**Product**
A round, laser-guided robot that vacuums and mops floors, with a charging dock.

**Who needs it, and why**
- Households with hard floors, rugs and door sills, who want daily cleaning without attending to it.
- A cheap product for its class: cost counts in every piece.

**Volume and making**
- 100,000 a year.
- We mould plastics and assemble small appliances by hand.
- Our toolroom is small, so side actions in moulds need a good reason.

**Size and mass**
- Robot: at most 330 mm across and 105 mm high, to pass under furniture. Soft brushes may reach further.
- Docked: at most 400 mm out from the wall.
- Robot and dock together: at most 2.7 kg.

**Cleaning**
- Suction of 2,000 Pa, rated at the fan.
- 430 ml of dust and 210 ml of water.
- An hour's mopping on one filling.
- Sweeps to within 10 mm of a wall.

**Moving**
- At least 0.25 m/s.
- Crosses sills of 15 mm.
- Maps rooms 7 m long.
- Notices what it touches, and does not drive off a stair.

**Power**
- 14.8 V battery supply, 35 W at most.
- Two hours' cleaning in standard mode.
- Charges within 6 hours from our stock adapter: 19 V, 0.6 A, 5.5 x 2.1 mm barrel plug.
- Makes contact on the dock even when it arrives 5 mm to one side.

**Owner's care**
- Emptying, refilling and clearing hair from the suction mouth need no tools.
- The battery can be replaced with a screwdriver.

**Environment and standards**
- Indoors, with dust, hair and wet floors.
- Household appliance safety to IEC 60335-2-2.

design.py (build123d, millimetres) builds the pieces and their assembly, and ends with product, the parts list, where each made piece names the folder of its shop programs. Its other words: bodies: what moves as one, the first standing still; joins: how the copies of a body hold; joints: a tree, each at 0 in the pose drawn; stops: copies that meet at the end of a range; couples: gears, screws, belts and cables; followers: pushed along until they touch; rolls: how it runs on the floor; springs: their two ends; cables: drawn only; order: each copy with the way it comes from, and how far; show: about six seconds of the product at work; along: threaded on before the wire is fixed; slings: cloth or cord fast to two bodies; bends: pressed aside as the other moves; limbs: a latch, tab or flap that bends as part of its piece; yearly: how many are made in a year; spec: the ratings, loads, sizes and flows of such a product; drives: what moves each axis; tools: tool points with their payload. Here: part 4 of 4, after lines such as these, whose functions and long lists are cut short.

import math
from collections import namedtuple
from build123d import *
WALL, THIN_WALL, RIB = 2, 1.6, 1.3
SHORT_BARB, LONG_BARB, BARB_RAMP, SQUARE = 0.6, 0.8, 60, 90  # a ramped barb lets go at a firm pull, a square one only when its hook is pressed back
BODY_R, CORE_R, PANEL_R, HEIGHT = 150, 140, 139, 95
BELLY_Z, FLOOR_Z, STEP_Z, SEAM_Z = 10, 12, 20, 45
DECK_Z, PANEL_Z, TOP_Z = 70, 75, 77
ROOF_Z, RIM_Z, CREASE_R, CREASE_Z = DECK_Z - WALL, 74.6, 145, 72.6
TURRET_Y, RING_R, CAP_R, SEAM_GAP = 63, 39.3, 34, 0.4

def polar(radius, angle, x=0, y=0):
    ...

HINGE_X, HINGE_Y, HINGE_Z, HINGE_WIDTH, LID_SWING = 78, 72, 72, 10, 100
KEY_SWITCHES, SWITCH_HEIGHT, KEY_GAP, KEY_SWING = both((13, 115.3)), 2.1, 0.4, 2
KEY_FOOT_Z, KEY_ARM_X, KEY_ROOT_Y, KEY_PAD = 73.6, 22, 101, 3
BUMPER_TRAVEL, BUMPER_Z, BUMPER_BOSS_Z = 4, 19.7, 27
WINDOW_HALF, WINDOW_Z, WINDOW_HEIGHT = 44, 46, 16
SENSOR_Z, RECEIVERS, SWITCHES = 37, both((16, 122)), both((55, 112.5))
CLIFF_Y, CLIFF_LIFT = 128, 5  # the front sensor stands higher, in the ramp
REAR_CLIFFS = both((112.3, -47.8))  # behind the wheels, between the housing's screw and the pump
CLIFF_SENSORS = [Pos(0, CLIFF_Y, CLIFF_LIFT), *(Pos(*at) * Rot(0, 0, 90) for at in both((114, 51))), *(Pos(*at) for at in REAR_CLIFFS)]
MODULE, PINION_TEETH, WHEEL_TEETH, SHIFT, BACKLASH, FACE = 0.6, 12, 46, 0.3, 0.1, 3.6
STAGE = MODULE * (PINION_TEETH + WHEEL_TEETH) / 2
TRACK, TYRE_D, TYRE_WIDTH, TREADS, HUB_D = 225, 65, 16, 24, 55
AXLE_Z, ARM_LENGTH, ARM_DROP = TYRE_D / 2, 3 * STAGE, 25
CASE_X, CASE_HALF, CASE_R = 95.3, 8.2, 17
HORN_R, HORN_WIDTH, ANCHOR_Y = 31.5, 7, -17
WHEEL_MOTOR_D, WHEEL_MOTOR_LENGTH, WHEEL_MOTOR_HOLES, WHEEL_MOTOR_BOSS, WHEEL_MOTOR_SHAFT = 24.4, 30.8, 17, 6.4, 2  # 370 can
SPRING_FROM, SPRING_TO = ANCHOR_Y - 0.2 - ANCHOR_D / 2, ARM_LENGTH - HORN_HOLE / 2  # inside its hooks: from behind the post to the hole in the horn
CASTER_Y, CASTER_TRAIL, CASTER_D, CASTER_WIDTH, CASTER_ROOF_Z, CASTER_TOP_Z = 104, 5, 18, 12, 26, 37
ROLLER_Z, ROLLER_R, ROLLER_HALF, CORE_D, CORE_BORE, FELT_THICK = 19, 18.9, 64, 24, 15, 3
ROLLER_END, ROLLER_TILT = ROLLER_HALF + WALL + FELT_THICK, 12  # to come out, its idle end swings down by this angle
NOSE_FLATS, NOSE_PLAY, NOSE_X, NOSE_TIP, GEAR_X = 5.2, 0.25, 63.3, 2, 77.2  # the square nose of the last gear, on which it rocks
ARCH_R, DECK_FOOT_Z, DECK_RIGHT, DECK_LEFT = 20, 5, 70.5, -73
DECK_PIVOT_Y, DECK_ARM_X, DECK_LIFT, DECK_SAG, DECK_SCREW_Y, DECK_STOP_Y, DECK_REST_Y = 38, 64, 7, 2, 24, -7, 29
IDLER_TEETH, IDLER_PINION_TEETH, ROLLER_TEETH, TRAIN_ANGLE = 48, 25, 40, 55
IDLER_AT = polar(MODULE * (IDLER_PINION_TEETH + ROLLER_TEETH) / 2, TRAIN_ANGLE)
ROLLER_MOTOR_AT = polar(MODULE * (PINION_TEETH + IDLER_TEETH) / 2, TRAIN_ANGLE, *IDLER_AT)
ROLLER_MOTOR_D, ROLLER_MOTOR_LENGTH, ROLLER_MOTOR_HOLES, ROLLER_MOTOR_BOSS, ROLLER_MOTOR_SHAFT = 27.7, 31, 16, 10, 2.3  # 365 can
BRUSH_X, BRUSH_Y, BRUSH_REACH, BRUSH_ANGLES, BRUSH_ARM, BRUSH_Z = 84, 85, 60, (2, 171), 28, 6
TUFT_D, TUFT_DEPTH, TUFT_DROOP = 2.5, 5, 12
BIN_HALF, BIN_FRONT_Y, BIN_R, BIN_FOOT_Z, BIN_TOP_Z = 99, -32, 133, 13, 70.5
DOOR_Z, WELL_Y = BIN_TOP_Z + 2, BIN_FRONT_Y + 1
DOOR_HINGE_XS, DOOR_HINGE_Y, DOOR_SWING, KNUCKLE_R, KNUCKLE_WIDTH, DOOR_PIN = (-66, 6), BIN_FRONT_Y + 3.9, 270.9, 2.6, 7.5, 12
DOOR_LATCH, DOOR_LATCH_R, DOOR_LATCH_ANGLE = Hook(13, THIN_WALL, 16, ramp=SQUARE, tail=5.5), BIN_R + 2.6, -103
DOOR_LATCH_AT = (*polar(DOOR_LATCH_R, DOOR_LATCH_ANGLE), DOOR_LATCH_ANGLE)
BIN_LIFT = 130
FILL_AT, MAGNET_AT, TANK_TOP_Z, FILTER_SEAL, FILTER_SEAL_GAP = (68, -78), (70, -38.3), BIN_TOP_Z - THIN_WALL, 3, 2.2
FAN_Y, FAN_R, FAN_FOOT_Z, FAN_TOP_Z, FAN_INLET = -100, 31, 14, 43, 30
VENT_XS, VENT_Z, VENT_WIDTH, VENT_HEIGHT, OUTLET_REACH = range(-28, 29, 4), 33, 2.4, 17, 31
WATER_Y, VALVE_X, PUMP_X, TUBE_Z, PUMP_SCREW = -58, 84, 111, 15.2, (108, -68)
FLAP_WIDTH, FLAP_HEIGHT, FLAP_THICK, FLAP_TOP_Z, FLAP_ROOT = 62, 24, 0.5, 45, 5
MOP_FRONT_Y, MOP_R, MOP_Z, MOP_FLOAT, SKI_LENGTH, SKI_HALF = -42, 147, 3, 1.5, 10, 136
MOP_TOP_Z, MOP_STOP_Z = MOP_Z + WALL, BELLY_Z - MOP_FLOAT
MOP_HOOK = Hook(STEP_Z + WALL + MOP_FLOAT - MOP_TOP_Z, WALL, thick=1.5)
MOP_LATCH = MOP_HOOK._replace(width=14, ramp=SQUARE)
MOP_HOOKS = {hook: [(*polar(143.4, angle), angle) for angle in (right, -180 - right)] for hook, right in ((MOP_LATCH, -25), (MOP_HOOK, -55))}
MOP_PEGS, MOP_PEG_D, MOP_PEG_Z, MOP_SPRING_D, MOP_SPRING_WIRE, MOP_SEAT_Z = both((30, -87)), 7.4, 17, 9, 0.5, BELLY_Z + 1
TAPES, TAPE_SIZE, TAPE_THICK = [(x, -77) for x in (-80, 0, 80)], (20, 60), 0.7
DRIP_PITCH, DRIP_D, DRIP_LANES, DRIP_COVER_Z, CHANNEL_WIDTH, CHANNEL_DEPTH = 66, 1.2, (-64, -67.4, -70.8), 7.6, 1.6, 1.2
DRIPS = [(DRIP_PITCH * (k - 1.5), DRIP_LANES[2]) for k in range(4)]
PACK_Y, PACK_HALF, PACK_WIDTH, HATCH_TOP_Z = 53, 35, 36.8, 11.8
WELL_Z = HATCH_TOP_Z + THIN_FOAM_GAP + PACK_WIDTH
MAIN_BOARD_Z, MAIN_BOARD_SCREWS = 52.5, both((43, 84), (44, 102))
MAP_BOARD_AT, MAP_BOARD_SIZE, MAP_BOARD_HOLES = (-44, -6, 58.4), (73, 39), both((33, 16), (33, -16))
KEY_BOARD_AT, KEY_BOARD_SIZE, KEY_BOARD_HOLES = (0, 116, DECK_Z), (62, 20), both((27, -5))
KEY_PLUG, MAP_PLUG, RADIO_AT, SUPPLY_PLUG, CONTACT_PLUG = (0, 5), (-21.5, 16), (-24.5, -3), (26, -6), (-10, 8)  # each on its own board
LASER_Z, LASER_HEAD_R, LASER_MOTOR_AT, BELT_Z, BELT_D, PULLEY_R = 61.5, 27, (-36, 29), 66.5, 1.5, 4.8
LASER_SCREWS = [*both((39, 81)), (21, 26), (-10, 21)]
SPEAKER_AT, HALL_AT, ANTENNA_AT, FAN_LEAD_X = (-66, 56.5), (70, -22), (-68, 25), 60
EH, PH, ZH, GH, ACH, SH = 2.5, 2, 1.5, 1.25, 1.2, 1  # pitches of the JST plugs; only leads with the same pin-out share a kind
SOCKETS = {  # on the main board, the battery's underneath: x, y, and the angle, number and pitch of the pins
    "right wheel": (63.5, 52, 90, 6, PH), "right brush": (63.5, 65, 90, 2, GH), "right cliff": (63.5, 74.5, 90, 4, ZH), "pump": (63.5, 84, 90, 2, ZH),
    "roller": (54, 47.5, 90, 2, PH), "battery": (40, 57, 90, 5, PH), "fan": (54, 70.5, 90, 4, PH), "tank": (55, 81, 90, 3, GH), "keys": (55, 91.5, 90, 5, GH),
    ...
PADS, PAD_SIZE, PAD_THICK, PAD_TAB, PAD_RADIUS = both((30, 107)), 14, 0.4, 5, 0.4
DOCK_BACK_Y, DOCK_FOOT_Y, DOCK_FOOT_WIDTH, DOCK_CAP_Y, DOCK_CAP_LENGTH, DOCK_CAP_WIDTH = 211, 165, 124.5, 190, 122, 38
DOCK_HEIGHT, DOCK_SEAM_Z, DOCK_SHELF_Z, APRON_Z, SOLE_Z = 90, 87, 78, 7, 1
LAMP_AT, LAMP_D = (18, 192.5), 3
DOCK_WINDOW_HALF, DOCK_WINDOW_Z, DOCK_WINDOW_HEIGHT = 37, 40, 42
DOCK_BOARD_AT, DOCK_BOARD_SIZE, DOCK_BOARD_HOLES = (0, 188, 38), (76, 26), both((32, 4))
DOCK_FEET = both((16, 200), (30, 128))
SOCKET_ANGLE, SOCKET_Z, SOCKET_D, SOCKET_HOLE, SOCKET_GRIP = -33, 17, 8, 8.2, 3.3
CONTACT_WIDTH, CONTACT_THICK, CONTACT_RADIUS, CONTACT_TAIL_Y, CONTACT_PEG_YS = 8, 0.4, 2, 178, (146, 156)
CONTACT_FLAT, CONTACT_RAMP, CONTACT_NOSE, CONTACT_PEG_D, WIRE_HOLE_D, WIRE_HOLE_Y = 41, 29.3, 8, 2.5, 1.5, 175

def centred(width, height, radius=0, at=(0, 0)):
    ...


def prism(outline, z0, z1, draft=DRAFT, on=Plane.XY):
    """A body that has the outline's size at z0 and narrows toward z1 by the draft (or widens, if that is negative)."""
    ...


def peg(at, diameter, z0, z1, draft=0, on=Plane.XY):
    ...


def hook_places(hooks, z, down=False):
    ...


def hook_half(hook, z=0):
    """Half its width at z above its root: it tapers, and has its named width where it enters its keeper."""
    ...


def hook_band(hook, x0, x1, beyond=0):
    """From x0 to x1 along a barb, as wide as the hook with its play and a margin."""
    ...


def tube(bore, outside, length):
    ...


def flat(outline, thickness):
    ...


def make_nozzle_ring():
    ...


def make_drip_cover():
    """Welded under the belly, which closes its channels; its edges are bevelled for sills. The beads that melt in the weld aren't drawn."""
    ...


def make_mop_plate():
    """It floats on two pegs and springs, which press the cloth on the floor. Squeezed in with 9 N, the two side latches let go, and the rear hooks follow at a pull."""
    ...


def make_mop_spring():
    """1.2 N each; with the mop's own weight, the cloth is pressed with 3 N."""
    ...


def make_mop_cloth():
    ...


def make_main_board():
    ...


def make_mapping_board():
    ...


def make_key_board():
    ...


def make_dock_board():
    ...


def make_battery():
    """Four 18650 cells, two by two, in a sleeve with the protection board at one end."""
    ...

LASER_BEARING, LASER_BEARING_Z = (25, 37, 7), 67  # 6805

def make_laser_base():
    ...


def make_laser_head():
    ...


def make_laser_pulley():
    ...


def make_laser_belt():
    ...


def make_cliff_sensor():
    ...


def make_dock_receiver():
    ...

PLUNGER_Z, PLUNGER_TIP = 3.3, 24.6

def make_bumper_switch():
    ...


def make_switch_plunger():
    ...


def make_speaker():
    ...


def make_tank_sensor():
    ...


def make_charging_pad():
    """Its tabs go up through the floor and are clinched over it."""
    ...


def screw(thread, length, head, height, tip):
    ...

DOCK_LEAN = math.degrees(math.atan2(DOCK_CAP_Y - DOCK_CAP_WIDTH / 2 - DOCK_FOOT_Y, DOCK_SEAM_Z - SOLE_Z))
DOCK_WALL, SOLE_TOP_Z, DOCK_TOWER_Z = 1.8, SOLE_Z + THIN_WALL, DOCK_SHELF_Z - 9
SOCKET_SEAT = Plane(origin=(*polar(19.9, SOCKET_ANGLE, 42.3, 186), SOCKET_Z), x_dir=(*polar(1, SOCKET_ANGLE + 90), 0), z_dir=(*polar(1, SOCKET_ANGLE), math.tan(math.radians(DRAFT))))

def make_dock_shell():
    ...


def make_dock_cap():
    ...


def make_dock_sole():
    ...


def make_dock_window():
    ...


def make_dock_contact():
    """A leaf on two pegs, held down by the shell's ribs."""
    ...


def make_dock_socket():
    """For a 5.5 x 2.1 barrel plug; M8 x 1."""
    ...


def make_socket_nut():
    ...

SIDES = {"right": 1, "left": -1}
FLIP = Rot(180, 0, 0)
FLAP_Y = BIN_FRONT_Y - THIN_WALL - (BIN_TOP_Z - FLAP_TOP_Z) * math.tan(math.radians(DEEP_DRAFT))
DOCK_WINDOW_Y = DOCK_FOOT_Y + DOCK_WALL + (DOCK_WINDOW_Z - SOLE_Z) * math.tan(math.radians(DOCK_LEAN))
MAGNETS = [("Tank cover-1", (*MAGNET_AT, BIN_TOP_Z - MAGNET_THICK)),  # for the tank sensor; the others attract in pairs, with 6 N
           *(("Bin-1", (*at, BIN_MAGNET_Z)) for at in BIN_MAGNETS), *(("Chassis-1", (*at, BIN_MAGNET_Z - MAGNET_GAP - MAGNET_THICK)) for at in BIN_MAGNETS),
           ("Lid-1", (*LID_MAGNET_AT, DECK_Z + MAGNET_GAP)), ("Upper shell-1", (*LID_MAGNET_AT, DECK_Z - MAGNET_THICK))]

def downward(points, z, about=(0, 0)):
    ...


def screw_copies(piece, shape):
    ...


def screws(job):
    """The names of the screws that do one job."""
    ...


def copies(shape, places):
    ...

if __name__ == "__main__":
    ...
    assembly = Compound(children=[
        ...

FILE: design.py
        Pos(VALVE_X + 4, WATER_Y, TUBE_Z) * Rot(0, 90, 0) * tube(2.5, 4.5, 16),  # Water tube-1
        Pos(PUMP_X, WATER_Y, BELLY_Z + 0.8) * make_nozzle_ring(),  # Nozzle ring-1
        Location() * make_drip_cover(),  # Drip cover-1
        Location() * make_mop_plate(),  # Mop plate-1
        *copies(make_mop_spring(), downward(MOP_PEGS, MOP_TOP_Z)),  # Mop spring
        *copies(flat(centred(*TAPE_SIZE), TAPE_THICK), downward(TAPES, MOP_Z + TAPE_THICK)),  # Hook tape
        *copies(flat(centred(*TAPE_SIZE), TAPE_THICK), downward(TAPES, MOP_Z)),  # Loop tape
        Location() * make_mop_cloth(),  # Mop cloth-1
        Pos(0, 0, MAIN_BOARD_Z) * make_main_board(),  # Main board-1
        Pos(*MAP_BOARD_AT) * make_mapping_board(),  # Mapping board-1
        Pos(*KEY_BOARD_AT) * make_key_board(),  # Key board-1
        Pos(0, PACK_Y, WELL_Z - PACK_WIDTH / 2) * make_battery(),  # Battery-1
        Location() * make_laser_base(),  # Laser base-1
        Pos(0, TURRET_Y) * make_laser_head(),  # Laser head-1
        Pos(0, TURRET_Y, LASER_BEARING_Z) * tube(LASER_BEARING[0], 30.9, LASER_BEARING[2]),  # Laser bearing inner ring-1
        Pos(0, TURRET_Y, LASER_BEARING_Z) * tube(31, LASER_BEARING[1], LASER_BEARING[2]),  # Laser bearing outer ring-1
        Pos(*LASER_MOTOR_AT) * make_laser_pulley(),  # Laser pulley-1
        Pos(0, 0, BELT_Z - BELT_D / 2) * make_laser_belt(),  # Laser belt-1
        *copies(make_cliff_sensor(), CLIFF_SENSORS),  # Cliff sensor
        *copies(make_dock_receiver(), downward(RECEIVERS, SENSOR_Z)),  # Dock receiver
        *copies(make_bumper_switch(), downward(SWITCHES, SENSOR_Z)),  # Bumper switch
        *copies(make_switch_plunger(), downward(SWITCHES, SENSOR_Z)),  # Bumper switch plunger
        Pos(*SPEAKER_AT, FLOOR_Z) * FLIP * make_speaker(),  # Speaker-1
        Pos(*HALL_AT, ROOF_Z - 5) * make_tank_sensor(),  # Tank sensor-1
        Pos(*ANTENNA_AT, ROOF_Z - 0.4) * flat(centred(28, 8, 1), 0.4),  # Antenna-1
        *copies(make_charging_pad(), downward(PADS, BELLY_Z)),  # Charging pad
        Location() * make_dock_shell(),  # Dock shell-1
        Location() * make_dock_cap(),  # Dock cap-1
        Location() * make_dock_sole(),  # Dock sole-1
        Pos(0, DOCK_WINDOW_Y, DOCK_WINDOW_Z) * Rot(90 - DOCK_LEAN, 0, 0) * make_dock_window(),  # Dock window-1
        Pos(*DOCK_BOARD_AT) * make_dock_board(),  # Dock board-1
        *copies(make_dock_contact(), [Pos(x, 0, SOLE_TOP_Z) for x, _ in PADS]),  # Dock contact
        SOCKET_SEAT.location * make_dock_socket(),  # Dock socket-1
        SOCKET_SEAT.location * Pos(0, 0, -SOCKET_GRIP - 4) * make_socket_nut(),  # Socket nut-1
        Pos(*LAMP_AT, DOCK_HEIGHT - 49) * peg((0, 0), LAMP_D, 0, 45),  # Light pipe-1
        *copies(peg((0, 0), 10, 0, -SOLE_Z), downward(DOCK_FEET, SOLE_Z)),  # Dock foot
        *screw_copies("Large screw", screw(2.9, 9.5, 5.5, 2.4, (0.6, 2.3))),  # Large screw
        *screw_copies("Small screw", screw(2.2, 6.5, 4.2, 1.8, (0.4, 1.8))),  # Small screw
        *screw_copies("Turret screw", screw(2.2, 16, 4.2, 1.8, (0.4, 1.8))),  # Turret screw
        *screw_copies("Wheel motor screw", screw(3, 5, 5.6, 2.4, (2.3, 0.36))),  # Wheel motor screw
        *screw_copies("Machine screw", screw(2.5, 6, 5, 2.1, (1.9, 0.3))),  # Machine screw
        *screw_copies("Brush screw", screw(2, 5, 4, 1.6, (1.5, 0.24))),  # Brush screw
    ])


# ---------------------------------------------------------------- product
X, Y, Z = [1, 0, 0], [0, 1, 0], [0, 0, 1]
LEFT, BACK, DOWN = [-1, 0, 0], [0, -1, 0], [0, 0, -1]
SATIN, GLOSS, INSIDE, DOCK_GREY = "#2a2a2b plastic", "#0e0e0f plastic", "#1e1e20 plastic", "#353537 plastic"
STAGE_RATIO = -WHEEL_TEETH / PINION_TEETH


def made(material, finish, *names, **words):
    return {name: {"folder": name.lower().replace(" ", "_"), "material": material, "finish": finish, **words} for name in names}


def bought(name, material, finish, grams, **words):
    return {"bought": name, "material": material, "finish": finish, "grams": grams, **words}


def tapped(size, pitch, points, z0, z1):
    return [{"male": False, "d": size, "pitch": pitch, "from": [*at, z0], "to": [*at, z1]} for at in points]


def each(piece, *numbers):
    return [f"{piece}-{number}" for number in numbers]


def magnets(piece):
    return [f"Magnet-{k + 1}" for k, (holder, _) in enumerate(MAGNETS) if holder == piece]


def put(names, way=None, travel=40, **words):
    return {"put": [names] if isinstance(names, str) else names, **({"from": way, "travel": travel} if way else {}), **words}


def group(name, *steps):
    return {"group": name, "steps": list(steps)}


def hinge(name, on, at, axis, **words):
    return {"name": name, "type": "hinge", "on": on, "moves": name, "at": list(at), "axis": axis, **words}


def slide(name, at, axis, length, **words):
    return {"name": name, "type": "slide", "on": "frame", "moves": name, "at": list(at), "axis": axis, "range": [0, length], **words}


def release(hook):
    """The angle by which a hook bends to clear its keeper, with room to spare."""
    return round(math.degrees(math.atan((LONG_BARB + 0.25) / hook.reach)), 1)


def limb(name, piece, hook, at, root_z, way):
    """A snap hook that stands up from its root, or hangs from it if way is -1."""
    x, y, angle = at
    box = prism(hook_band(hook, -hook.thick - 0.3, LONG_BARB + 0.3, hook_half(hook) - hook.width / 2), 0.1, hook.reach + hook.tail + 1, 0).moved(hook_places([at], root_z, way < 0)[0]).bounding_box()
    return {"name": name, "of": piece, "box": [list(box.min), list(box.max)], "at": [*polar(-hook.thick / 2, angle, x, y), root_z], "axis": [*polar(way, angle - 90), 0], "range": [0, release(hook)]}


def lead(diameter, *points, on="frame", end=None, colour="black"):
    """A cable through points; the last may lie on another body."""
    ways = [Vector(points[min(k + 1, len(points) - 1)]) - Vector(points[max(k - 1, 0)]) for k in range(len(points))]
    bodies = [on] * (len(points) - 1) + [end or on]
    return {"d": diameter, "finish": f"{colour} rubber", "through": [[body, [round(v, 2) for v in at], [round(v, 2) for v in way.normalized()]] for body, at, way in zip(bodies, points, ways)]}


def pair(diameter, pins, *points, colour="red", **words):
    """A supply lead and its black return, side by side from their two pins."""
    across, steps = Vector(pins[0]) - Vector(pins[1]), []
    for before, after in zip([pins[0], *points[:-1]], [*points[1:], points[-1]]):
        way = (Vector(after) - Vector(before)).normalized()
        across = (across - way * across.dot(way)).normalized()
        steps.append(across * 0.55 * diameter)
    return [lead(diameter, start, *(tuple(Vector(at) + step * side) for at, step in zip(points, steps)), colour=shade, **words) for start, side, shade in zip(pins, (1, -1), (colour, "black"))]


def plug(name, number):
    x, y, angle, count, pitch = SOCKETS[name]
    return (*polar((number - (count + 1) / 2) * pitch, angle, x, y), MAIN_BOARD_Z + (-4.4 if name == "battery" else 6))


def poles(name, plus=1, minus=2):
    return plug(name, plus), plug(name, minus)


def on_board(place, at, height, dx=0, dy=0):
    return (place[0] + at[0] + dx, place[1] + at[1] + dy, place[2] + height)


def wheel_module(word, side):
    """All that product says about one side: its arm, gears, wheel, side brush and bumper switch."""
    k, out, inward, title = (3 - side) // 2, [side, 0, 0], [-side, 0, 0], word.capitalize()
    case, cover, housing = f"{title} gear case-1", f"{title} gear cover-1", f"{title} wheel housing-1"
    first, second = each("Cluster gear", 2 * k - 1, 2 * k)
    pins, tufts = each("Gear pin", 2 * k - 1, 2 * k), each("Tuft", 3 * k - 2, 3 * k - 1, 3 * k)
    motor, rotor, pinion, gear, axle, inner, outer, hub, tyre, spring, gearmotor, output, brush, arms, switch, plunger = (f"{piece}-{k}" for piece in (
        "Wheel motor", "Wheel motor rotor", "Pinion", "Axle gear", "Axle", "Inner bush", "Outer bush", "Wheel hub", "Tyre", "Wheel spring",
        "Brush gearmotor", "Brush gearmotor output", "Brush hub", "Brush arms", "Bumper switch", "Bumper switch plunger"))
    arm, wheel = f"{word} arm", f"{word} wheel"
    at = lambda y: (side * CASE_X, y, AXLE_Z)
    mirrored = lambda *points: [(side * x, y, z) for x, y, z in points]
    return {
        "bodies": {arm: [case, cover, motor, inner, outer, *pins, *screws(f"{word} case"), *screws(f"{word} motor")], wheel: [hub, tyre, axle, gear],
                   f"{word} second gear": [second], f"{word} first gear": [first], f"{word} rotor": [rotor, pinion],
                   f"{word} brush": [brush, output, arms, *tufts, f"Brush screw-{k}"], f"{word} switch": [plunger]},
        "joins": [[inner, case, "press"], [outer, cover, "press"], *([name, case, "press"] for name in pins), [pinion, rotor, "press"], [gear, axle, "press"], [axle, hub, "press"],
                  [tyre, hub, "overmould"], [arms, brush, "overmould"], *([tuft, arms, "glue"] for tuft in tufts)],
        "joints": [hinge(arm, "frame", at(ARM_LENGTH), X, range=[0, ARM_DROP], lifted=True), hinge(wheel, arm, (side * TRACK / 2, 0, AXLE_Z), X),
                   hinge(f"{word} second gear", arm, at(STAGE), X), hinge(f"{word} first gear", arm, at(2 * STAGE), X), hinge(f"{word} rotor", arm, at(ARM_LENGTH), X),
                   hinge(f"{word} brush", "frame", (side * BRUSH_X, BRUSH_Y, FLOOR_Z), [0, 0, side]),
                   slide(f"{word} switch", (side * SWITCHES[0][0], SWITCHES[0][1] + 14, SENSOR_Z + PLUNGER_Z), BACK, BUMPER_TRAVEL + 0.5)],
        "stops": [{"joint": arm, "at": angle, "between": [cover, housing]} for angle in (0, ARM_DROP)],
        "couples": [{"follows": f"{word} second gear", "drive": wheel, "ratio": STAGE_RATIO, "between": [second, gear]},
                    {"follows": f"{word} first gear", "drive": f"{word} second gear", "ratio": STAGE_RATIO, "between": [first, second]},
                    {"follows": f"{word} rotor", "drive": f"{word} first gear", "ratio": STAGE_RATIO, "between": [pinion, first]}],
        "followers": [{"joint": f"{word} switch", "between": [plunger, "Bumper-1"], "toward": -1}],
        "springs": [{"copy": spring, "from": ["frame", [side * (CASE_X + 1.5), SPRING_FROM, AXLE_Z + HORN_R]], "to": [arm, [side * (CASE_X + 1.5), SPRING_TO, AXLE_Z + HORN_R]]}],
        # wheel: 2.4 mN m rated and 8.6 at the bridge's limit of 0.53 A, at 4,960 rpm, by 56.3 at 74%; brush: the gearmotor's own rating at 160 rpm
        "drives": [{"joint": wheel, "by": [motor, rotor], "rated": 0.1, "peak": 0.36, "speed": 529}, {"joint": f"{word} brush", "by": [gearmotor, output], "rated": 0.02, "peak": 0.06, "speed": 960}],
        "cables": [*pair(1.4, poles(wheel), *mirrored((69, 49, 61), (73, 52, 55), (66, 54, 48), (52, 55, 47.5), (49, 55, 43), (54.7, 55, 40)), end=arm),
                   lead(1.8, plug(wheel, 5), *mirrored((68.5, 57, 61), (71.5, 61, 54), (68, 67, 47), (58, 70, 42), (52.5, 66, 35), (52, 58.2, AXLE_Z)), end=arm, colour="blue"),  # encoder
                   *pair(1.1, poles(f"{word} brush"), *mirrored((67.5, 68, 61), (70.6, 74, 55.5), (70, 81, 49), (69, 85, 44.5))),
                   *pair(1.1, poles(f"{word} cliff"), *mirrored((68, 79, 61), (70.5, 88, 58), (79, 93, 55), (93, 87, 52), (110, 69, 44), (114, 54, 30), (114, 51, 21)), colour="yellow"),
                   *pair(1.1, mirrored((114.6, 46.5, 21), (113.4, 46.5, 21)), *mirrored((116, 45.5, 29), (123, 46.5, 35), (129.5, 37, 39), (134, 0, 40), (129.5, -24, 40), (127, -37, 39), (114, -47.5, 30), (*REAR_CLIFFS[0], 21)), colour="yellow"),  # on to the rear cliff sensor, outboard of the wheel
                   *pair(1.1, poles(f"{word} receiver"), *mirrored((24, 115, 60), (21, 123, 53), (17, 129, 43.5)), colour="yellow"),
                   *pair(1, poles(f"{word} switch"), *mirrored((42, 112, 61), (52, 117, 55), (55, 119, 43.5)), colour="white"),
                   lead(1.6, plug("pads", k), (12, 117, 59), (side * 8 + 9, 118, 49), *mirrored((24, 116, 40), (28, 114, 22), (30, 112, FLOOR_Z + PAD_THICK)), colour="red" if side > 0 else "black")],
        "order": [group(f"{word} tyre", put(hub), put(tyre, in_place="poured")),  # injected over the hub in its mould, as are the brush's arms
                  group(f"{word} wheel side", put(cover), put(outer, inward), put(f"@{word} tyre", out), put(axle, out, 50), put(gear, inward)),
                  group(arm, put(case), put([inner, *pins], out), put([motor, rotor], inward), put(screws(f"{word} motor"), out), put(pinion, out), put(first, out), put(second, out),
                        put(f"@{word} wheel side", out), put(screws(f"{word} case"), inward)),
                  group(f"{word} brush", put(brush), put(arms, in_place="poured"), *(put(tuft, [*polar(1, BRUSH_ANGLES[k - 1] + 120 * n), -math.tan(math.radians(TUFT_DROOP))], 10) for n, tuft in enumerate(tufts)))]}


RIGHT_SIDE, LEFT_SIDE = (wheel_module(word, side) for word, side in SIDES.items())
sides = lambda key: RIGHT_SIDE[key] + LEFT_SIDE[key]
WHEEL_MOTOR = "DC motor 370, 12 V 4 W, 5600 rpm, with Hall encoder and knurled shaft"
ROLLER_MOTOR = "DC motor 365, 14.4 V 8 W, 8000 rpm, with knurled shaft"
GEARMOTOR = "side brush gear motor 12 V 1 W, 50:1, 160 rpm"
FAN = "brushless suction motor with impeller 55, 14.4 V 20 W, 22000 rpm, 2000 Pa, with driver and ball bearings"
LASER = "laser scanner 360 degrees, 8 m, 5 V 1.5 W, with motor, belt, 6805 bearing and brass inserts"
SWITCH = "plunger detector switch 5 V, 4.5 mm travel, with return spring"
TAPE = "low hook-and-loop tape 20 x 60"
ROLLER_COPIES = ["Roller core-1", *each("Roller blade", 1, 2, 3), *each("Bristle strip", 1, 2, 3), "Drive plug-1", "Idle plug-1", "Roller pin-1", *each("Felt washer", 1, 2), "Roller gear-1"]
OVER_DECK = [(22, -4, 56), (20, 16, 56), (19, 36, 57.5)]  # the leads' way past the roller motor

product = {
    "name": "Laser robot vacuum and mop with charging dock",
    "yearly": 100000,
    "pieces": {
        **made("ABS", SATIN, "Front panel", "Lid", "Turret ring", "Turret cap"),
        **made("ABS", "#313133 plastic", "Key"),
        **made("ABS", GLOSS, "Upper shell", "Bumper", "Bumper strip"),
        **made("ABS", INSIDE, "Chassis", "Battery hatch", "Right wheel housing", "Left wheel housing", "Roller deck", "Drive cover", "Duct frame", "Fan holder", "Drip cover", "Mop plate", "Dock sole"),
        **made("ABS", "grey plastic", "Roller guard", "Roller core"),
        **made("PA6", "grey plastic", "Motor plate"),
        **made("PA6-GF30", "grey plastic", "Right gear case", "Left gear case", "Right gear cover", "Left gear cover"),
        **made("PA6-GF30", INSIDE, "Lid hinge"),
        **made("ABS", "clear", "Bin", "Tank cover", "Bin door"),
        **made("ABS", "#222224 plastic", "Dock shell"),
        **made("ABS", DOCK_GREY, "Dock cap"),
        **made("PC", "#0c0a0c plastic", "Bumper window", "Dock window"),
        **made("acetal (POM)", "white plastic", "Cluster gear", "Axle gear", "Idler gear", "Roller gear", "Pivot clamp", "Roller cap"),
        **made("acetal (POM)", INSIDE, "Caster fork", "Brush hub", "Tail skid"),
        **made("PA6", "#e8dfc0 plastic", "Pinion", "Roller pinion", "Drive plug", "Idle plug"),
        **made("PA6", INSIDE, "Wheel hub", "Caster wheel"),
        **made("TPU", "black rubber", "Tyre"),
        **made("TPE", "black rubber", "Brush arms"),
        **made("rubber EPDM", "black rubber", "Bellows", "Fan mount", "Scraper", "Flap"),
        **made("rubber EPDM", "orange rubber", "Roller blade"),
        **made("silicone", "grey rubber", "Tank plug"),
        **made("foam", "dark grey rubber", "Fan gasket", "Door gasket", "Filter gasket", "Battery pad", "Silencer"),
        **made("felt", "grey felt", "Felt washer"),
        **made("fabric", "light blue fabric", "Mop cloth"),
        **made("cold-heading steel C10C", "nickel", "Axle", "Caster stem"),
        **made("spring steel", "steel", "Wheel spring"),
        **made("stainless steel 304", "stainless steel", "Mop spring"),
        **made("stainless spring steel 301", "stainless steel", "Bumper spring", flexible=True),
        **made("brass C260", "nickel", "Charging pad", set=True),
        **made("phosphor bronze", "nickel", "Dock contact", flexible=True),
        **made("FR4", "green", "Main board", "Mapping board", "Key board", "Dock board"),
        "Wheel motor": bought(WHEEL_MOTOR, "steel", "zinc steel", 40, threads=tapped(3, 0.5, [(0, way * WHEEL_MOTOR_HOLES / 2) for way in (1, -1)], 0, -4.5)),
        "Wheel motor rotor": bought(WHEEL_MOTOR, "steel", "steel", 16),
        "Roller motor": bought(ROLLER_MOTOR, "steel", "zinc steel", 50, threads=tapped(2.5, 0.45, [(0, way * ROLLER_MOTOR_HOLES / 2) for way in (1, -1)], 0, -4.5)),
        "Roller motor rotor": bought(ROLLER_MOTOR, "steel", "steel", 15),
        "Brush gearmotor": bought(GEARMOTOR, "ABS", "light grey plastic", 32),
        "Brush gearmotor output": bought(GEARMOTOR, "steel", "steel", 3, threads=tapped(2, 0.4, [(0, 0)], 5.5, 11)),
        "Fan": bought(FAN, "PA6-GF30", "black plastic", 80),
        "Fan rotor": bought(FAN, "PA6-GF30", "grey plastic", 25),
        "Laser base": bought(LASER, "ABS", "black plastic", 82, threads=tapped(2.5, 0.45, LASER_SCREWS, ROOF_Z, 62.5)),
        "Laser head": bought(LASER, "ABS", "black plastic", 52),
        "Laser bearing inner ring": bought(LASER, "steel", "steel", 9),
        "Laser bearing outer ring": bought(LASER, "steel", "steel", 12),
        "Laser pulley": bought(LASER, "acetal (POM)", "white plastic", 0.5),
        "Laser belt": bought(LASER, "rubber", "black rubber", 0.6),
        "Pump": bought("diaphragm water pump 5 V 0.6 W with anti-siphon valve, pulsed to 3 ml a minute", "PP", "white plastic", 15),
        "Tank valve": bought("self-sealing slit valve for a 7 mm hole", "silicone", "grey rubber", 0.2),
        "Spigot": bought("barbed elbow 3 mm with snap-in foot", "PP", "white plastic", 0.3),
        "Water tube": bought("silicone tube 2.5 x 4.5", "silicone", "clear", 0.2),
        "Nozzle ring": {"bought": "ORING 3.5x1"},
        "Hook tape": bought(TAPE, "PA6", "black plastic", 0.4), "Loop tape": bought(TAPE, "fabric", "white fabric", 0.3),
        "Filter": bought("pleated high-efficiency filter 62 x 50 x 10 with mesh, in an ABS frame", "ABS", "white plastic", 9),
        "Tuft": bought("nylon bristle tuft 37 mm", "PA6", "#4a4a4a plastic", 0.15),
        "Bristle strip": bought("nylon strip brush 128 mm", "PA6", "black plastic", 1.8),
        "Battery": bought("lithium-ion pack 4S 18650, 14.8 V 2600 mAh, with protection board and thermistor", "PVC", "blue plastic", 200),
        "Cliff sensor": bought("infrared cliff sensor 3.3 V in a snap-in case", "PC", "#201828 plastic", 1.5),
        "Dock receiver": bought("infrared receiver 38 kHz 3.3 V in a baffled case", "PC", "black plastic", 1),
        "Bumper switch": bought(SWITCH, "PA6", "black plastic", 1),
        "Bumper switch plunger": bought(SWITCH, "PA6", "red plastic", 0.1),
        "Speaker": bought("speaker 28 mm, 8 ohm 1 W", "steel", "black plastic", 6),
        "Tank sensor": bought("Hall sensor module 3.3 V, 2 mT, with upright chip", "FR4", "green plastic", 0.5),
        "Antenna": bought("self-adhesive antenna 2.4 GHz", "PET", "black plastic", 0.4),
        "Dock socket": {"bought": "JACK 5.5x2.1"}, "Socket nut": {"bought": "ISO4035 M8x1"},
        "Light pipe": bought("light pipe 3 x 45", "acrylic", "#101010 plastic", 0.4),
        "Dock foot": bought("self-adhesive rubber foot 10 x 1", "rubber", "black rubber", 0.1),
        "Inner bush": bought("sintered bronze bush 4 x 7 x 5, knurled outside", "sintered bronze", "bronze", 0.9),
        "Outer bush": bought("sintered bronze bush 5 x 8 x 8, knurled outside", "sintered bronze", "bronze", 1.7),
        "Drive bush": bought("sintered bronze bush 8 x 11 x 5, knurled outside", "sintered bronze", "bronze", 1.5),
        "Idle bush": bought("sintered bronze bush 3 x 6 x 5, knurled outside", "sintered bronze", "bronze", 0.7),
        "Gear pin": bought("hardened pin 2 x 16, knurled at one end", "stainless steel", "steel", 0.4),
        "Idler pin": bought("hardened pin 2 x 12, knurled at one end", "stainless steel", "steel", 0.3),
        "Door pin": bought("hardened pin 2 x 12, knurled at one end", "stainless steel", "steel", 0.3),
        "Caster pin": bought("hardened pin 2 x 18, knurled at one end", "stainless steel", "steel", 0.4),
        "Roller pin": bought("hardened pin 3 x 16, knurled at one end", "stainless steel", "steel", 0.9),
        "Hinge pin": bought("hardened pin 3 x 16, knurled in the middle", "stainless steel", "steel", 0.9),
        "Magnet": {"bought": "MAGNET 6x3"},
        "Large screw": {"bought": "TAPPING 2.9x9.5"}, "Small screw": {"bought": "TAPPING 2.2x6.5"}, "Turret screw": {"bought": "TAPPING 2.2x16"},
        # the machine screws go in with threadlocker; a square peg, not its screw, drives each side brush
        "Wheel motor screw": {"bought": "ISO7045 M3x5"}, "Machine screw": {"bought": "ISO7045 M2.5x6"}, "Brush screw": {"bought": "ISO7045 M2x5"}},
    "bodies": {
        "frame": ["Chassis-1"],
        **RIGHT_SIDE["bodies"], **LEFT_SIDE["bodies"],
        "caster": ["Caster fork-1", "Caster stem-1", "Caster pin-1"],
        "caster wheel": ["Caster wheel-1"],
        "deck": ["Roller deck-1", "Motor plate-1", "Drive cover-1", "Roller motor-1", "Idler pin-1", "Drive bush-1", "Roller cap-1", "Idle bush-1", "Roller guard-1", "Scraper-1",
                 *screws("drive cover"), *screws("motor plate"), *screws("roller motor")],
        "roller": ROLLER_COPIES,
        "idler": ["Idler gear-1"],
        "roller rotor": ["Roller motor rotor-1", "Roller pinion-1"],
        "laser": ["Laser head-1", "Laser bearing outer ring-1"],
        "laser motor": ["Laser pulley-1"],
        "fan": ["Fan rotor-1"],
        "bumper": ["Bumper-1", "Bumper strip-1", "Bumper window-1", *screws("strip")],
        "lid": ["Lid-1", *each("Lid hinge", 1, 2), *each("Hinge pin", 1, 2), *magnets("Lid-1"), *screws("hinges")],
        "mop": ["Mop plate-1", "Mop cloth-1", *each("Hook tape", 1, 2, 3), *each("Loop tape", 1, 2, 3)],
        "door": ["Bin door-1", "Door gasket-1"],
        "bin": ["Bin-1", "Tank cover-1", *each("Door pin", 1, 2), "Flap-1", "Filter-1", "Filter gasket-1", "Tank plug-1", "Tank valve-1", *magnets("Tank cover-1"), *magnets("Bin-1")],
        "dock": ["Dock shell-1", "Dock cap-1", "Dock sole-1", "Dock window-1", "Dock board-1", *each("Dock contact", 1, 2), "Dock socket-1", "Socket nut-1", "Light pipe-1", *each("Dock foot", 1, 2, 3, 4),
                 *screws("dock sole"), *screws("dock cap"), *screws("dock board")]},
    "joins": [
        *sides("joins"),
        ["Front panel-1", "Upper shell-1", "snap"], ["Key-1", "Front panel-1", "weld"], ["Bumper window-1", "Bumper-1", "glue"],
        ["Speaker-1", "Chassis-1", "glue"], ["Antenna-1", "Upper shell-1", "glue"], ["Battery pad-1", "Battery hatch-1", "glue"],
        *([f"Magnet-{k + 1}", holder, "glue"] for k, (holder, _) in enumerate(MAGNETS)), *([f"Hinge pin-{k}", f"Lid hinge-{k}", "press"] for k in (1, 2)),
        *([name, "Chassis-1", "snap"] for name in [*each("Cliff sensor", 1, 2, 3, 4, 5), "Spigot-1"]),
        *([name, "Chassis-1", "stake"] for name in each("Charging pad", 1, 2)),
        ["Caster stem-1", "Caster fork-1", "press"], ["Caster pin-1", "Caster fork-1", "press"],
        ["Idler pin-1", "Motor plate-1", "press"], ["Drive bush-1", "Motor plate-1", "press"], ["Roller pinion-1", "Roller motor rotor-1", "press"],
        ["Drive plug-1", "Roller core-1", "glue"], ["Idle plug-1", "Roller core-1", "glue"], ["Roller pin-1", "Idle plug-1", "press"], ["Idle bush-1", "Roller cap-1", "press"],
        ["Felt washer-1", "Drive plug-1", "glue"], ["Felt washer-2", "Idle plug-1", "glue"],
        ["Roller guard-1", "Roller deck-1", "snap"], ["Scraper-1", "Roller guard-1", "glue"], ["Duct frame-1", "Chassis-1", "glue"], ["Bellows-1", "Duct frame-1", "glue"], ["Bellows-1", "Roller deck-1", "glue"],
        ["Tank cover-1", "Bin-1", "weld"], *([name, "Bin-1", "press"] for name in [*each("Door pin", 1, 2), "Filter gasket-1"]), ["Door gasket-1", "Bin door-1", "glue"], ["Filter gasket-1", "Filter-1", "glue"],
        ["Flap-1", "Bin-1", "glue"],  # along its top 5 mm only
        ["Tank plug-1", "Tank cover-1", "press"], ["Tank valve-1", "Bin-1", "press"],
        ["Fan gasket-1", "Fan holder-1", "glue"], ["Silencer-1", "Fan holder-1", "glue"], ["Water tube-1", "Spigot-1", "press"], ["Water tube-1", "Pump-1", "press"],
        ["Drip cover-1", "Chassis-1", "weld"], *([f"Hook tape-{k}", "Mop plate-1", "glue"] for k in (1, 2, 3)), *([f"Loop tape-{k}", "Mop cloth-1", "sew"] for k in (1, 2, 3)),
        ["Dock window-1", "Dock shell-1", "glue"], ["Light pipe-1", "Dock cap-1", "glue"],
        *([name, "Dock sole-1", "glue"] for name in each("Dock foot", 1, 2, 3, 4))],
    "joints": [
        slide("dock", (0, DOCK_CAP_Y, APRON_Z), Y, 300, loose=True),  # the dock stands still, and the robot backs off it
        slide("bumper", (0, BODY_R, WINDOW_Z), BACK, BUMPER_TRAVEL),  # it also swings in its slots, onto one switch
        *sides("joints"),
        hinge("caster", "frame", (0, CASTER_Y, CASTER_ROOF_Z), Z),
        hinge("caster wheel", "caster", (0, CASTER_Y - CASTER_TRAIL, CASTER_D / 2), X),
        hinge("deck", "frame", (0, DECK_PIVOT_Y, ROLLER_Z), LEFT, range=[-DECK_SAG, DECK_LIFT], holds_by="load", lifted=True),  # it rides on the roller, drawn 0.1 clear of the floor, and sags to its stop in a hollow
        hinge("roller", "deck", (0, 0, ROLLER_Z), LEFT),
        hinge("idler", "deck", (DECK_RIGHT + 6, IDLER_AT[0], ROLLER_Z + IDLER_AT[1]), LEFT),
        hinge("roller rotor", "deck", (DECK_RIGHT, ROLLER_MOTOR_AT[0], ROLLER_Z + ROLLER_MOTOR_AT[1]), LEFT),
        hinge("laser", "frame", (0, TURRET_Y, LASER_BEARING_Z + 3), Z),
        hinge("laser motor", "frame", (*LASER_MOTOR_AT, BELT_Z), Z),
        hinge("fan", "frame", (0, FAN_Y, 26), DOWN),
        hinge("lid", "frame", (0, HINGE_Y, HINGE_Z), LEFT, range=[0, LID_SWING], holds_by="hand"),  # magnets keep it shut, and it stands open past centre
        slide("bin", (0, -70, SEAM_Z), Z, BIN_LIFT, comes_out=True, holds_by="hand", after={"lid": LID_SWING}),  # magnets keep it down
        hinge("door", "bin", (sum(DOOR_HINGE_XS) / 2, DOOR_HINGE_Y, BIN_TOP_Z), LEFT, range=[0, DOOR_SWING], holds_by="hand", after={"lid": LID_SWING, "bin": BIN_LIFT, "door latch": release(DOOR_LATCH)}),
        {**slide("mop", (0, MOP_PEGS[0][1], BELLY_Z), Z, MOP_FLOAT, holds_by="load", lifted=True), "range": [-MOP_FLOAT, MOP_FLOAT]}],  # the floor holds it against its springs
    "stops": [
        *sides("stops"),
        *({"joint": "bumper", "at": end, "between": ["Bumper-1", "Upper shell-1"]} for end in (0, BUMPER_TRAVEL)),
        {"joint": "deck", "at": -DECK_SAG, "between": ["Roller deck-1", "Chassis-1"]}, {"joint": "deck", "at": DECK_LIFT, "between": ["Roller deck-1", "Upper shell-1"]},
        {"joint": "mop", "at": -MOP_FLOAT, "between": ["right mop latch", "Chassis-1"]}, {"joint": "mop", "at": MOP_FLOAT, "between": ["Mop plate-1", "Chassis-1"]},
        {"joint": "door", "at": DOOR_SWING, "between": ["Bin door-1", "Bin-1"]},
        {"joint": "lid", "at": 0, "between": ["Lid-1", "Upper shell-1"]}, {"joint": "lid", "at": LID_SWING, "between": ["Lid hinge-1", "Upper shell-1"]}],
    "couples": [
        *sides("couples"),
        {"follows": "idler", "drive": "roller", "ratio": -ROLLER_TEETH / IDLER_PINION_TEETH, "between": ["Idler gear-1", "Roller gear-1"]},
        {"follows": "roller rotor", "drive": "idler", "ratio": -IDLER_TEETH / PINION_TEETH, "between": ["Roller pinion-1", "Idler gear-1"]},
        {"follows": "laser motor", "drive": "laser", "between": ["Laser pulley-1", "Laser head-1"], "belt": "Laser belt-1"}],
    "followers": sides("followers"),
    "springs": [*sides("springs"), *({"copy": f"Mop spring-{k + 1}", "from": ["mop", [*at, MOP_TOP_Z]], "to": ["frame", [*at, MOP_SEAT_Z]]} for k, at in enumerate(MOP_PEGS))],
    "bends": [["Bumper spring-1", "Bumper-1"], ["Dock contact-1", "Charging pad-1"], ["Dock contact-2", "Charging pad-2"]],
    "slings": [["Bellows-1", "frame", "deck"]],  # a folded rubber duct, which never comes taut
    "limbs": [{"name": "flap", "of": "Flap-1", "box": [[-FLAP_WIDTH, -FLAP_HEIGHT - 1, -1], [FLAP_WIDTH, -FLAP_ROOT, 2]], "at": [0, FLAP_Y - FLAP_THICK / 2, FLAP_TOP_Z - FLAP_ROOT], "axis": LEFT, "range": [0, 60]},
              limb("door latch", "Bin door-1", DOOR_LATCH, DOOR_LATCH_AT, DOOR_Z, -1),
              *(limb(f"{word} mop {kind}", "Mop plate-1", hook, at, MOP_TOP_Z, 1) for kind, hook in (("latch", MOP_LATCH), ("hook", MOP_HOOK)) for word, at in zip(SIDES, MOP_HOOKS[hook])),
              {"name": "key", "of": "Key-1", "box": [[-30, KEY_ROOT_Y + 0.2, DECK_Z], [30, 130, TOP_Z + 1]], "at": [0, KEY_ROOT_Y + 0.2, KEY_FOOT_Z + 0.5], "axis": LEFT, "range": [0, KEY_SWING]}],
    "drives": [
        *sides("drives"),
        {"joint": "roller", "by": ["Roller motor-1", "Roller motor rotor-1"], "rated": 0.04, "peak": 0.12, "speed": 7500},  # 7.5 mN m at 8,000 rpm, by 6.4 at 85%
        {"joint": "laser", "by": ["Laser base-1", "Laser pulley-1"], "rated": 0.004, "peak": 0.01, "speed": 2160},
        {"joint": "fan", "by": ["Fan-1", "Fan rotor-1"], "rated": 0.006, "peak": 0.009, "speed": 132000}],
    "tools": [{"on": "Bin-1", "at": [20, -70, 35], "payload_kg": 0.3}],  # 210 g of water and a full bin of dust
    "rolls": {"along": Y, "wheels": [["right wheel", "Tyre-1"], ["left wheel", "Tyre-2"], ["caster wheel", "Caster wheel-1"]]},

    # Rails: pack 14.8 V (16.8 full), 3.5 A at the peak, through the 4 A fuse F1 and the main switch Q7; 5 V 2 A from U4, which the pack or the dock feeds; 3.3 V 0.3 A from U5; charge 19 V 0.6 A from the pads, by the charger U7.
    # Pack: wheel motors by bridges U2 and U3 (J3, J4, with the encoders), roller by Q1 (J5), side brushes by Q2 and Q3 (J6, J7), each over a shunt; fan by its own driver (J8); U1 pulses the 12 V motors down from the pack's voltage.
    # 5 V: pump by Q4 (J9), laser (J10), mapping board (J11) with the antenna; its lead brings the voice back to the speaker's plug (J21).
    # 3.3 V, to U1's inputs: keys (J12), cliff sensors (J13 to J15, of which the two side ones serve two sensors each), docking receivers (J16, J17), bumper switches (J18, J19), tank sensor (J20).
    # Signal cores run with each supply pair and aren't drawn apart
    # There is no stop button and no brake: a key, a cliff, a tilt or a stall makes U1 drop every gate, and pull-downs keep them off in reset.
    # The start key switches on; a long press, a low pack or a reset lets Q7 go.
    "cables": [
        *sides("cables"),
        *pair(1.8, poles("battery", 1, 4), (40, 59, 38), (40, 60.5, 26), (40, 54.5, 19), (40, 48.5, 26), (39.5, 49, 36), (PACK_HALF, 50, 42)),  # its loop lets the pack out before it is unplugged
        *pair(1.4, poles("roller"), (47, 42.5, 59), (32, 41, 57), (24, 33, 54), (28, 24, 56), (37.9, 21.5, 58), end="deck"),
        *pair(1.5, poles("fan"), (44, 65, 59.5), (26, 50, 59), *OVER_DECK[::-1], (46, -23, 54), (FAN_LEAD_X, -26.5, 38), (FAN_LEAD_X, -27, 21), (FAN_LEAD_X, -35, 15.5), (FAN_LEAD_X, -82, 15.5), (46, -97, 15.5), (28, -100, 18), (18, FAN_Y, 21)),
        *pair(1.1, poles("pump"), (58, 77, 63), (44, 60, 59.8), (24, 46, 59.8), *((x - 2, y, z + 2) for x, y, z in OVER_DECK[::-1]), (50, -19, 57), (80, -24, 58), (95, -25, 61.5), (103, -31, 62), (108, -45, 57), (PUMP_X, WATER_Y, 43), colour="blue"),
        # the upper shell's four leads have slack: they hang out of its windows while it comes down, and are plugged in from above
        *pair(1.1, poles("tank"), (56, 80, 65), (61, 76, 66), (58, 70, 65), (49, 68, 62.5), (42, 63, 60), (28, 52, 60), *((x + 2, y, z + 2) for x, y, z in OVER_DECK[::-1]), (50, -14, 58), (64, -17, 58.5),
              (HALL_AT[0] - 3.5, HALL_AT[1], ROOF_Z - 5 - THIN_WALL), colour="yellow"),
        *pair(1.3, poles("laser"), (-54, 76, 64), (-50, 72, 64.5), (-51, 65, 61), (-53, 58, 58.5), (-46, 55, 57.5), (-40, 60, 58), (-33, 62, LASER_Z), colour="white"),
        *pair(1.3, poles("mapping"), (-56, 89, 64.5), (-60, 94, 66), (-64, 89, 65.5), (-60, 79, 65.5), (-57, 64, 65), (-60, 40, 64), (-63, 22, 62.5), on_board(MAP_BOARD_AT, MAP_PLUG, 3.7, 2 * GH, 2), colour="white"),
        *pair(1.2, poles("keys"), (56, 88, 64.5), (61, 89, 66), (61, 96, 65), (52, 101, 64), (24, 101, 64.5), (8, 106, 63.5), (2, 114, 62), (1, 119.5, 63), on_board(KEY_BOARD_AT, KEY_PLUG, -3, 1.5 * GH), colour="white"),
        *pair(1.1, poles("speaker"), (-54, 44, 62), (-54, 39, 58), (-52, 37, 48), (-47, 37, 33), (-48, 47, 21), (-53, 54, 17.5), (SPEAKER_AT[0] + 7.5, SPEAKER_AT[1], 16.5)),
        lead(1.1, on_board(MAP_BOARD_AT, RADIO_AT, 4), (-70, -1, 65.5), (-70, 16, 66), (*ANTENNA_AT, ROOF_Z - 0.4)),  # coaxial, from the radio's own socket
        *pair(1.1, poles("front cliff"), (-11, 116, 60), (-7, 123, 50), (-5, 127, 38), (-4, CLIFF_Y, 21 + CLIFF_LIFT), colour="yellow"),
        *pair(1.4, [on_board(DOCK_BOARD_AT, SUPPLY_PLUG, 6, way * PH / 2) for way in (-1, 1)], (32, 180, 48), (41, 179, 40), (42, 179, 24), tuple(SOCKET_SEAT.from_local_coords((0, 0, -13))), on="dock"),
        *(lead(1.6, on_board(DOCK_BOARD_AT, CONTACT_PLUG, 6, math.copysign(PH / 2, -x)), (x / 5 + CONTACT_PLUG[0], 202, 46), (x / 3, 204.5, 38), (x / 2, 198, 20), (0.85 * x, 182, 9), (x, WIRE_HOLE_Y, SOLE_TOP_Z + CONTACT_THICK), on="dock", colour="red" if x > 0 else "black") for x, _ in PADS)],
    "order": [
        *sides("order"),
        group("caster", put("Caster fork-1"), put("Caster wheel-1", DOWN), put("Caster pin-1", X)),
        group("roller cap", put("Roller cap-1"), put("Idle bush-1", X)),
        group("roller", put("Roller core-1"), put(each("Roller blade", 1, 2, 3) + each("Bristle strip", 1, 2, 3), X, 140), put("Drive plug-1", X), put("Idle plug-1", LEFT), put("Roller pin-1", LEFT),
              put("Felt washer-1", X), put("Felt washer-2", LEFT), put("@roller cap", LEFT)),
        group("roller drive", put("Motor plate-1"), put(["Drive bush-1", "Idler pin-1"], X), put(["Roller motor-1", "Roller motor rotor-1"], LEFT), put(screws("roller motor"), X), put("Roller pinion-1", X),
              put("Idler gear-1", X), put("Roller gear-1", X), put("Drive cover-1", X), put(screws("drive cover"), LEFT)),
        group("guard", put("Roller guard-1"), put("Scraper-1", DOWN)),
        group("deck", put("Roller deck-1"), put("@roller drive", X), put(screws("motor plate"), X)),
        group("fan holder", put("Fan holder-1"), put("Silencer-1", DOWN), put("Fan gasket-1", Z)),
        group("pump", put("Pump-1"), put("Nozzle ring-1", DOWN), put("Water tube-1", LEFT), put("Spigot-1", LEFT)),
        group("bumper", put("Bumper-1"), put("Bumper window-1", BACK)),
        group("lid", put("Lid-1"), put(magnets("Lid-1"), DOWN)),
        group("upper shell", put("Upper shell-1"), put(magnets("Upper shell-1"), Z), put("Turret ring-1", Z), put("Turret cap-1", Z), put(screws("turret"), DOWN),
              put(["Laser base-1", "Laser head-1", "Laser bearing inner ring-1", "Laser bearing outer ring-1", "Laser pulley-1", "Laser belt-1"], DOWN, 50), put(screws("laser"), Z),
              put(["Mapping board-1", "Tank sensor-1", "Antenna-1"], DOWN), put(screws("under deck"), DOWN), put("Key board-1", Z), put(screws("key board"), Z),
              put(each("Lid hinge", 1, 2), DOWN, 60), *(put(f"Hinge pin-{k}", path=[[18 * way, 0, 0], [0, 0, 40]]) for k, way in ((1, -1), (2, 1))),
              put("@bumper", Z, 80), put("@lid", Z), put(screws("hinges"), DOWN, 60)),
        group("tank cover", put("Tank cover-1"), put([*magnets("Tank cover-1"), "Tank plug-1"], Z)),
        group("door", put("Bin door-1"), put("Door gasket-1", DOWN)),
        group("filter", put("Filter-1"), put("Filter gasket-1", DOWN)),
        group("hatch", put("Battery hatch-1"), put("Battery pad-1", Z)),
        group("bin", put("Bin-1"), put(["Tank valve-1", *magnets("Bin-1")], DOWN), put("@tank cover", Z), put("Flap-1", path=[[0, -3, 0], [0, 0, 60]]), put("@filter", Z), put("@door", Z),
              put("Door pin-1", LEFT, 20), put("Door pin-2", X, 20)),
        group("front panel", put("Front panel-1"), put("Key-1", DOWN)),
        group("mop", put("Mop plate-1"), put(each("Mop spring", 1, 2), Z), *(put([f"Hook tape-{k}", f"Loop tape-{k}"], DOWN) for k in (1, 2, 3)), put("Mop cloth-1", DOWN)),
        group("dock cap", put("Dock cap-1"), put("Light pipe-1", DOWN)),
        group("dock sole", put("Dock sole-1"), put(each("Dock contact", 1, 2), Z), put("Dock board-1", Z), put(screws("dock board"), Z), put(each("Dock foot", 1, 2, 3, 4), DOWN)),
        group("dock", put("Dock shell-1"), put("Dock window-1", path=[[0, 8, 0], [0, 0, -80]]), put("Dock socket-1", list(SOCKET_SEAT.z_dir)), put("Socket nut-1", path=[list(SOCKET_SEAT.z_dir * -12), [0, 0, -40]]),
              put("@dock cap", Z, 60), put(screws("dock cap"), DOWN, 90), put("@dock sole", DOWN, 80), put(screws("dock sole"), DOWN, 80)),
        put("Chassis-1"), put("Drip cover-1", DOWN), put("Tail skid-1", DOWN), put(screws("skid"), Z, 60),
        put(each("Charging pad", 1, 2), DOWN), put([*each("Cliff sensor", 1, 2, 3, 4, 5), "Speaker-1", *magnets("Chassis-1")], Z, 60), put("@caster", DOWN), put("Caster stem-1", Z),
        *(put([f"Brush gearmotor-{k}", f"Brush gearmotor output-{k}"], Z, 60) for k in (1, 2)), put(screws("gearmotors"), Z, 50),
        put(["Bumper spring-1", *each("Dock receiver", 1, 2)], Z), *(put([f"Bumper switch-{k}", f"Bumper switch plunger-{k}"], Z) for k in (1, 2)), put(screws("sensors"), Z),
        put("@deck", Z, 70), put(each("Pivot clamp", 1, 2), path=[[0, 0, 2], [0, 3, 0], [0, 0, 50]]), put(screws("clamps"), Z, 50), put("Duct frame-1", path=[[0, 1, 0], [0, 0, 60]]), put("Bellows-1", path=[[0, -12, 0], [0, 0, 60]]),
        put("@right arm", Z, 70), put("@left arm", Z, 70), put(["Right wheel housing-1", "Left wheel housing-1"], Z), put(screws("housings"), Z), put(each("Wheel spring", 1, 2), Z),
        put("Fan mount-1", Z, 50), put(["Fan-1", "Fan rotor-1"], Z, 50), put("@fan holder", Z), put(screws("fan"), Z), put("@pump", Z, 60), put(screws("pump"), Z),
        put("Main board-1", Z), put(screws("main board"), Z), put("@bin", Z, 90), put("@upper shell", Z, 80), put(screws("shell"), DOWN, 60),
        put("Bumper strip-1", DOWN), put(screws("strip"), DOWN), put("@front panel", Z),
        put("Battery-1", DOWN, 50), put("@hatch", DOWN), put(screws("hatch"), DOWN),
        put("@roller", turn={"at": [NOSE_X, 0, ROLLER_Z], "axis": BACK, "angle": ROLLER_TILT}, path=[[-7, 0, -1.5], [0, 0, -50]]), put("@guard", DOWN),  # as the owner puts them back
        put("@right brush", DOWN), put("@left brush", DOWN), put(screws("brushes"), DOWN), put("@mop", DOWN), put("@dock", Y, 80)],
    "show": [
        {"move": {"laser": 360}, "seconds": 0.6, "steady": True},
        {"move": {"roll": -250, "dock": 250, "laser": 1080}, "seconds": 1.4},
        {"move": {"roll": -90, "dock": 90, "laser": 2160, "right brush": 1080, "left brush": 1080, "roller": 2160, "fan": 7200, "deck": DECK_LIFT / 2}, "seconds": 1.8, "steady": True},
        {"move": {"bumper": BUMPER_TRAVEL, "deck": 0}, "seconds": 0.3},
        {"move": {"bumper": 0, "lid": LID_SWING}, "seconds": 0.8},
        {"move": {"bin": 65}, "seconds": 0.6},
        {"move": {"bin": 0}, "seconds": 0.5},
        {"move": {"lid": 0, "roll": 0, "dock": 0, "laser": 2880}, "seconds": 1.2}],
    "spec": {
        "size": [2 * BODY_R, BODY_R + DOCK_BACK_Y, HEIGHT],
        "grams": 2400,
        "volts": 14.8, "watts": 35, "run_hours": 2,
        "flows": [{"of": "air", "bar": 0.02, "in": [0, -18, 25], "out": [VENT_XS[-4], -147.5, VENT_Z], "open": {"flap": 60}},
                  {"of": "water", "bar": 0.05, "in": [*FILL_AT, 60], "out": [*DRIPS[0], DRIP_COVER_Z - 0.5], "bore": DRIP_D}]}}
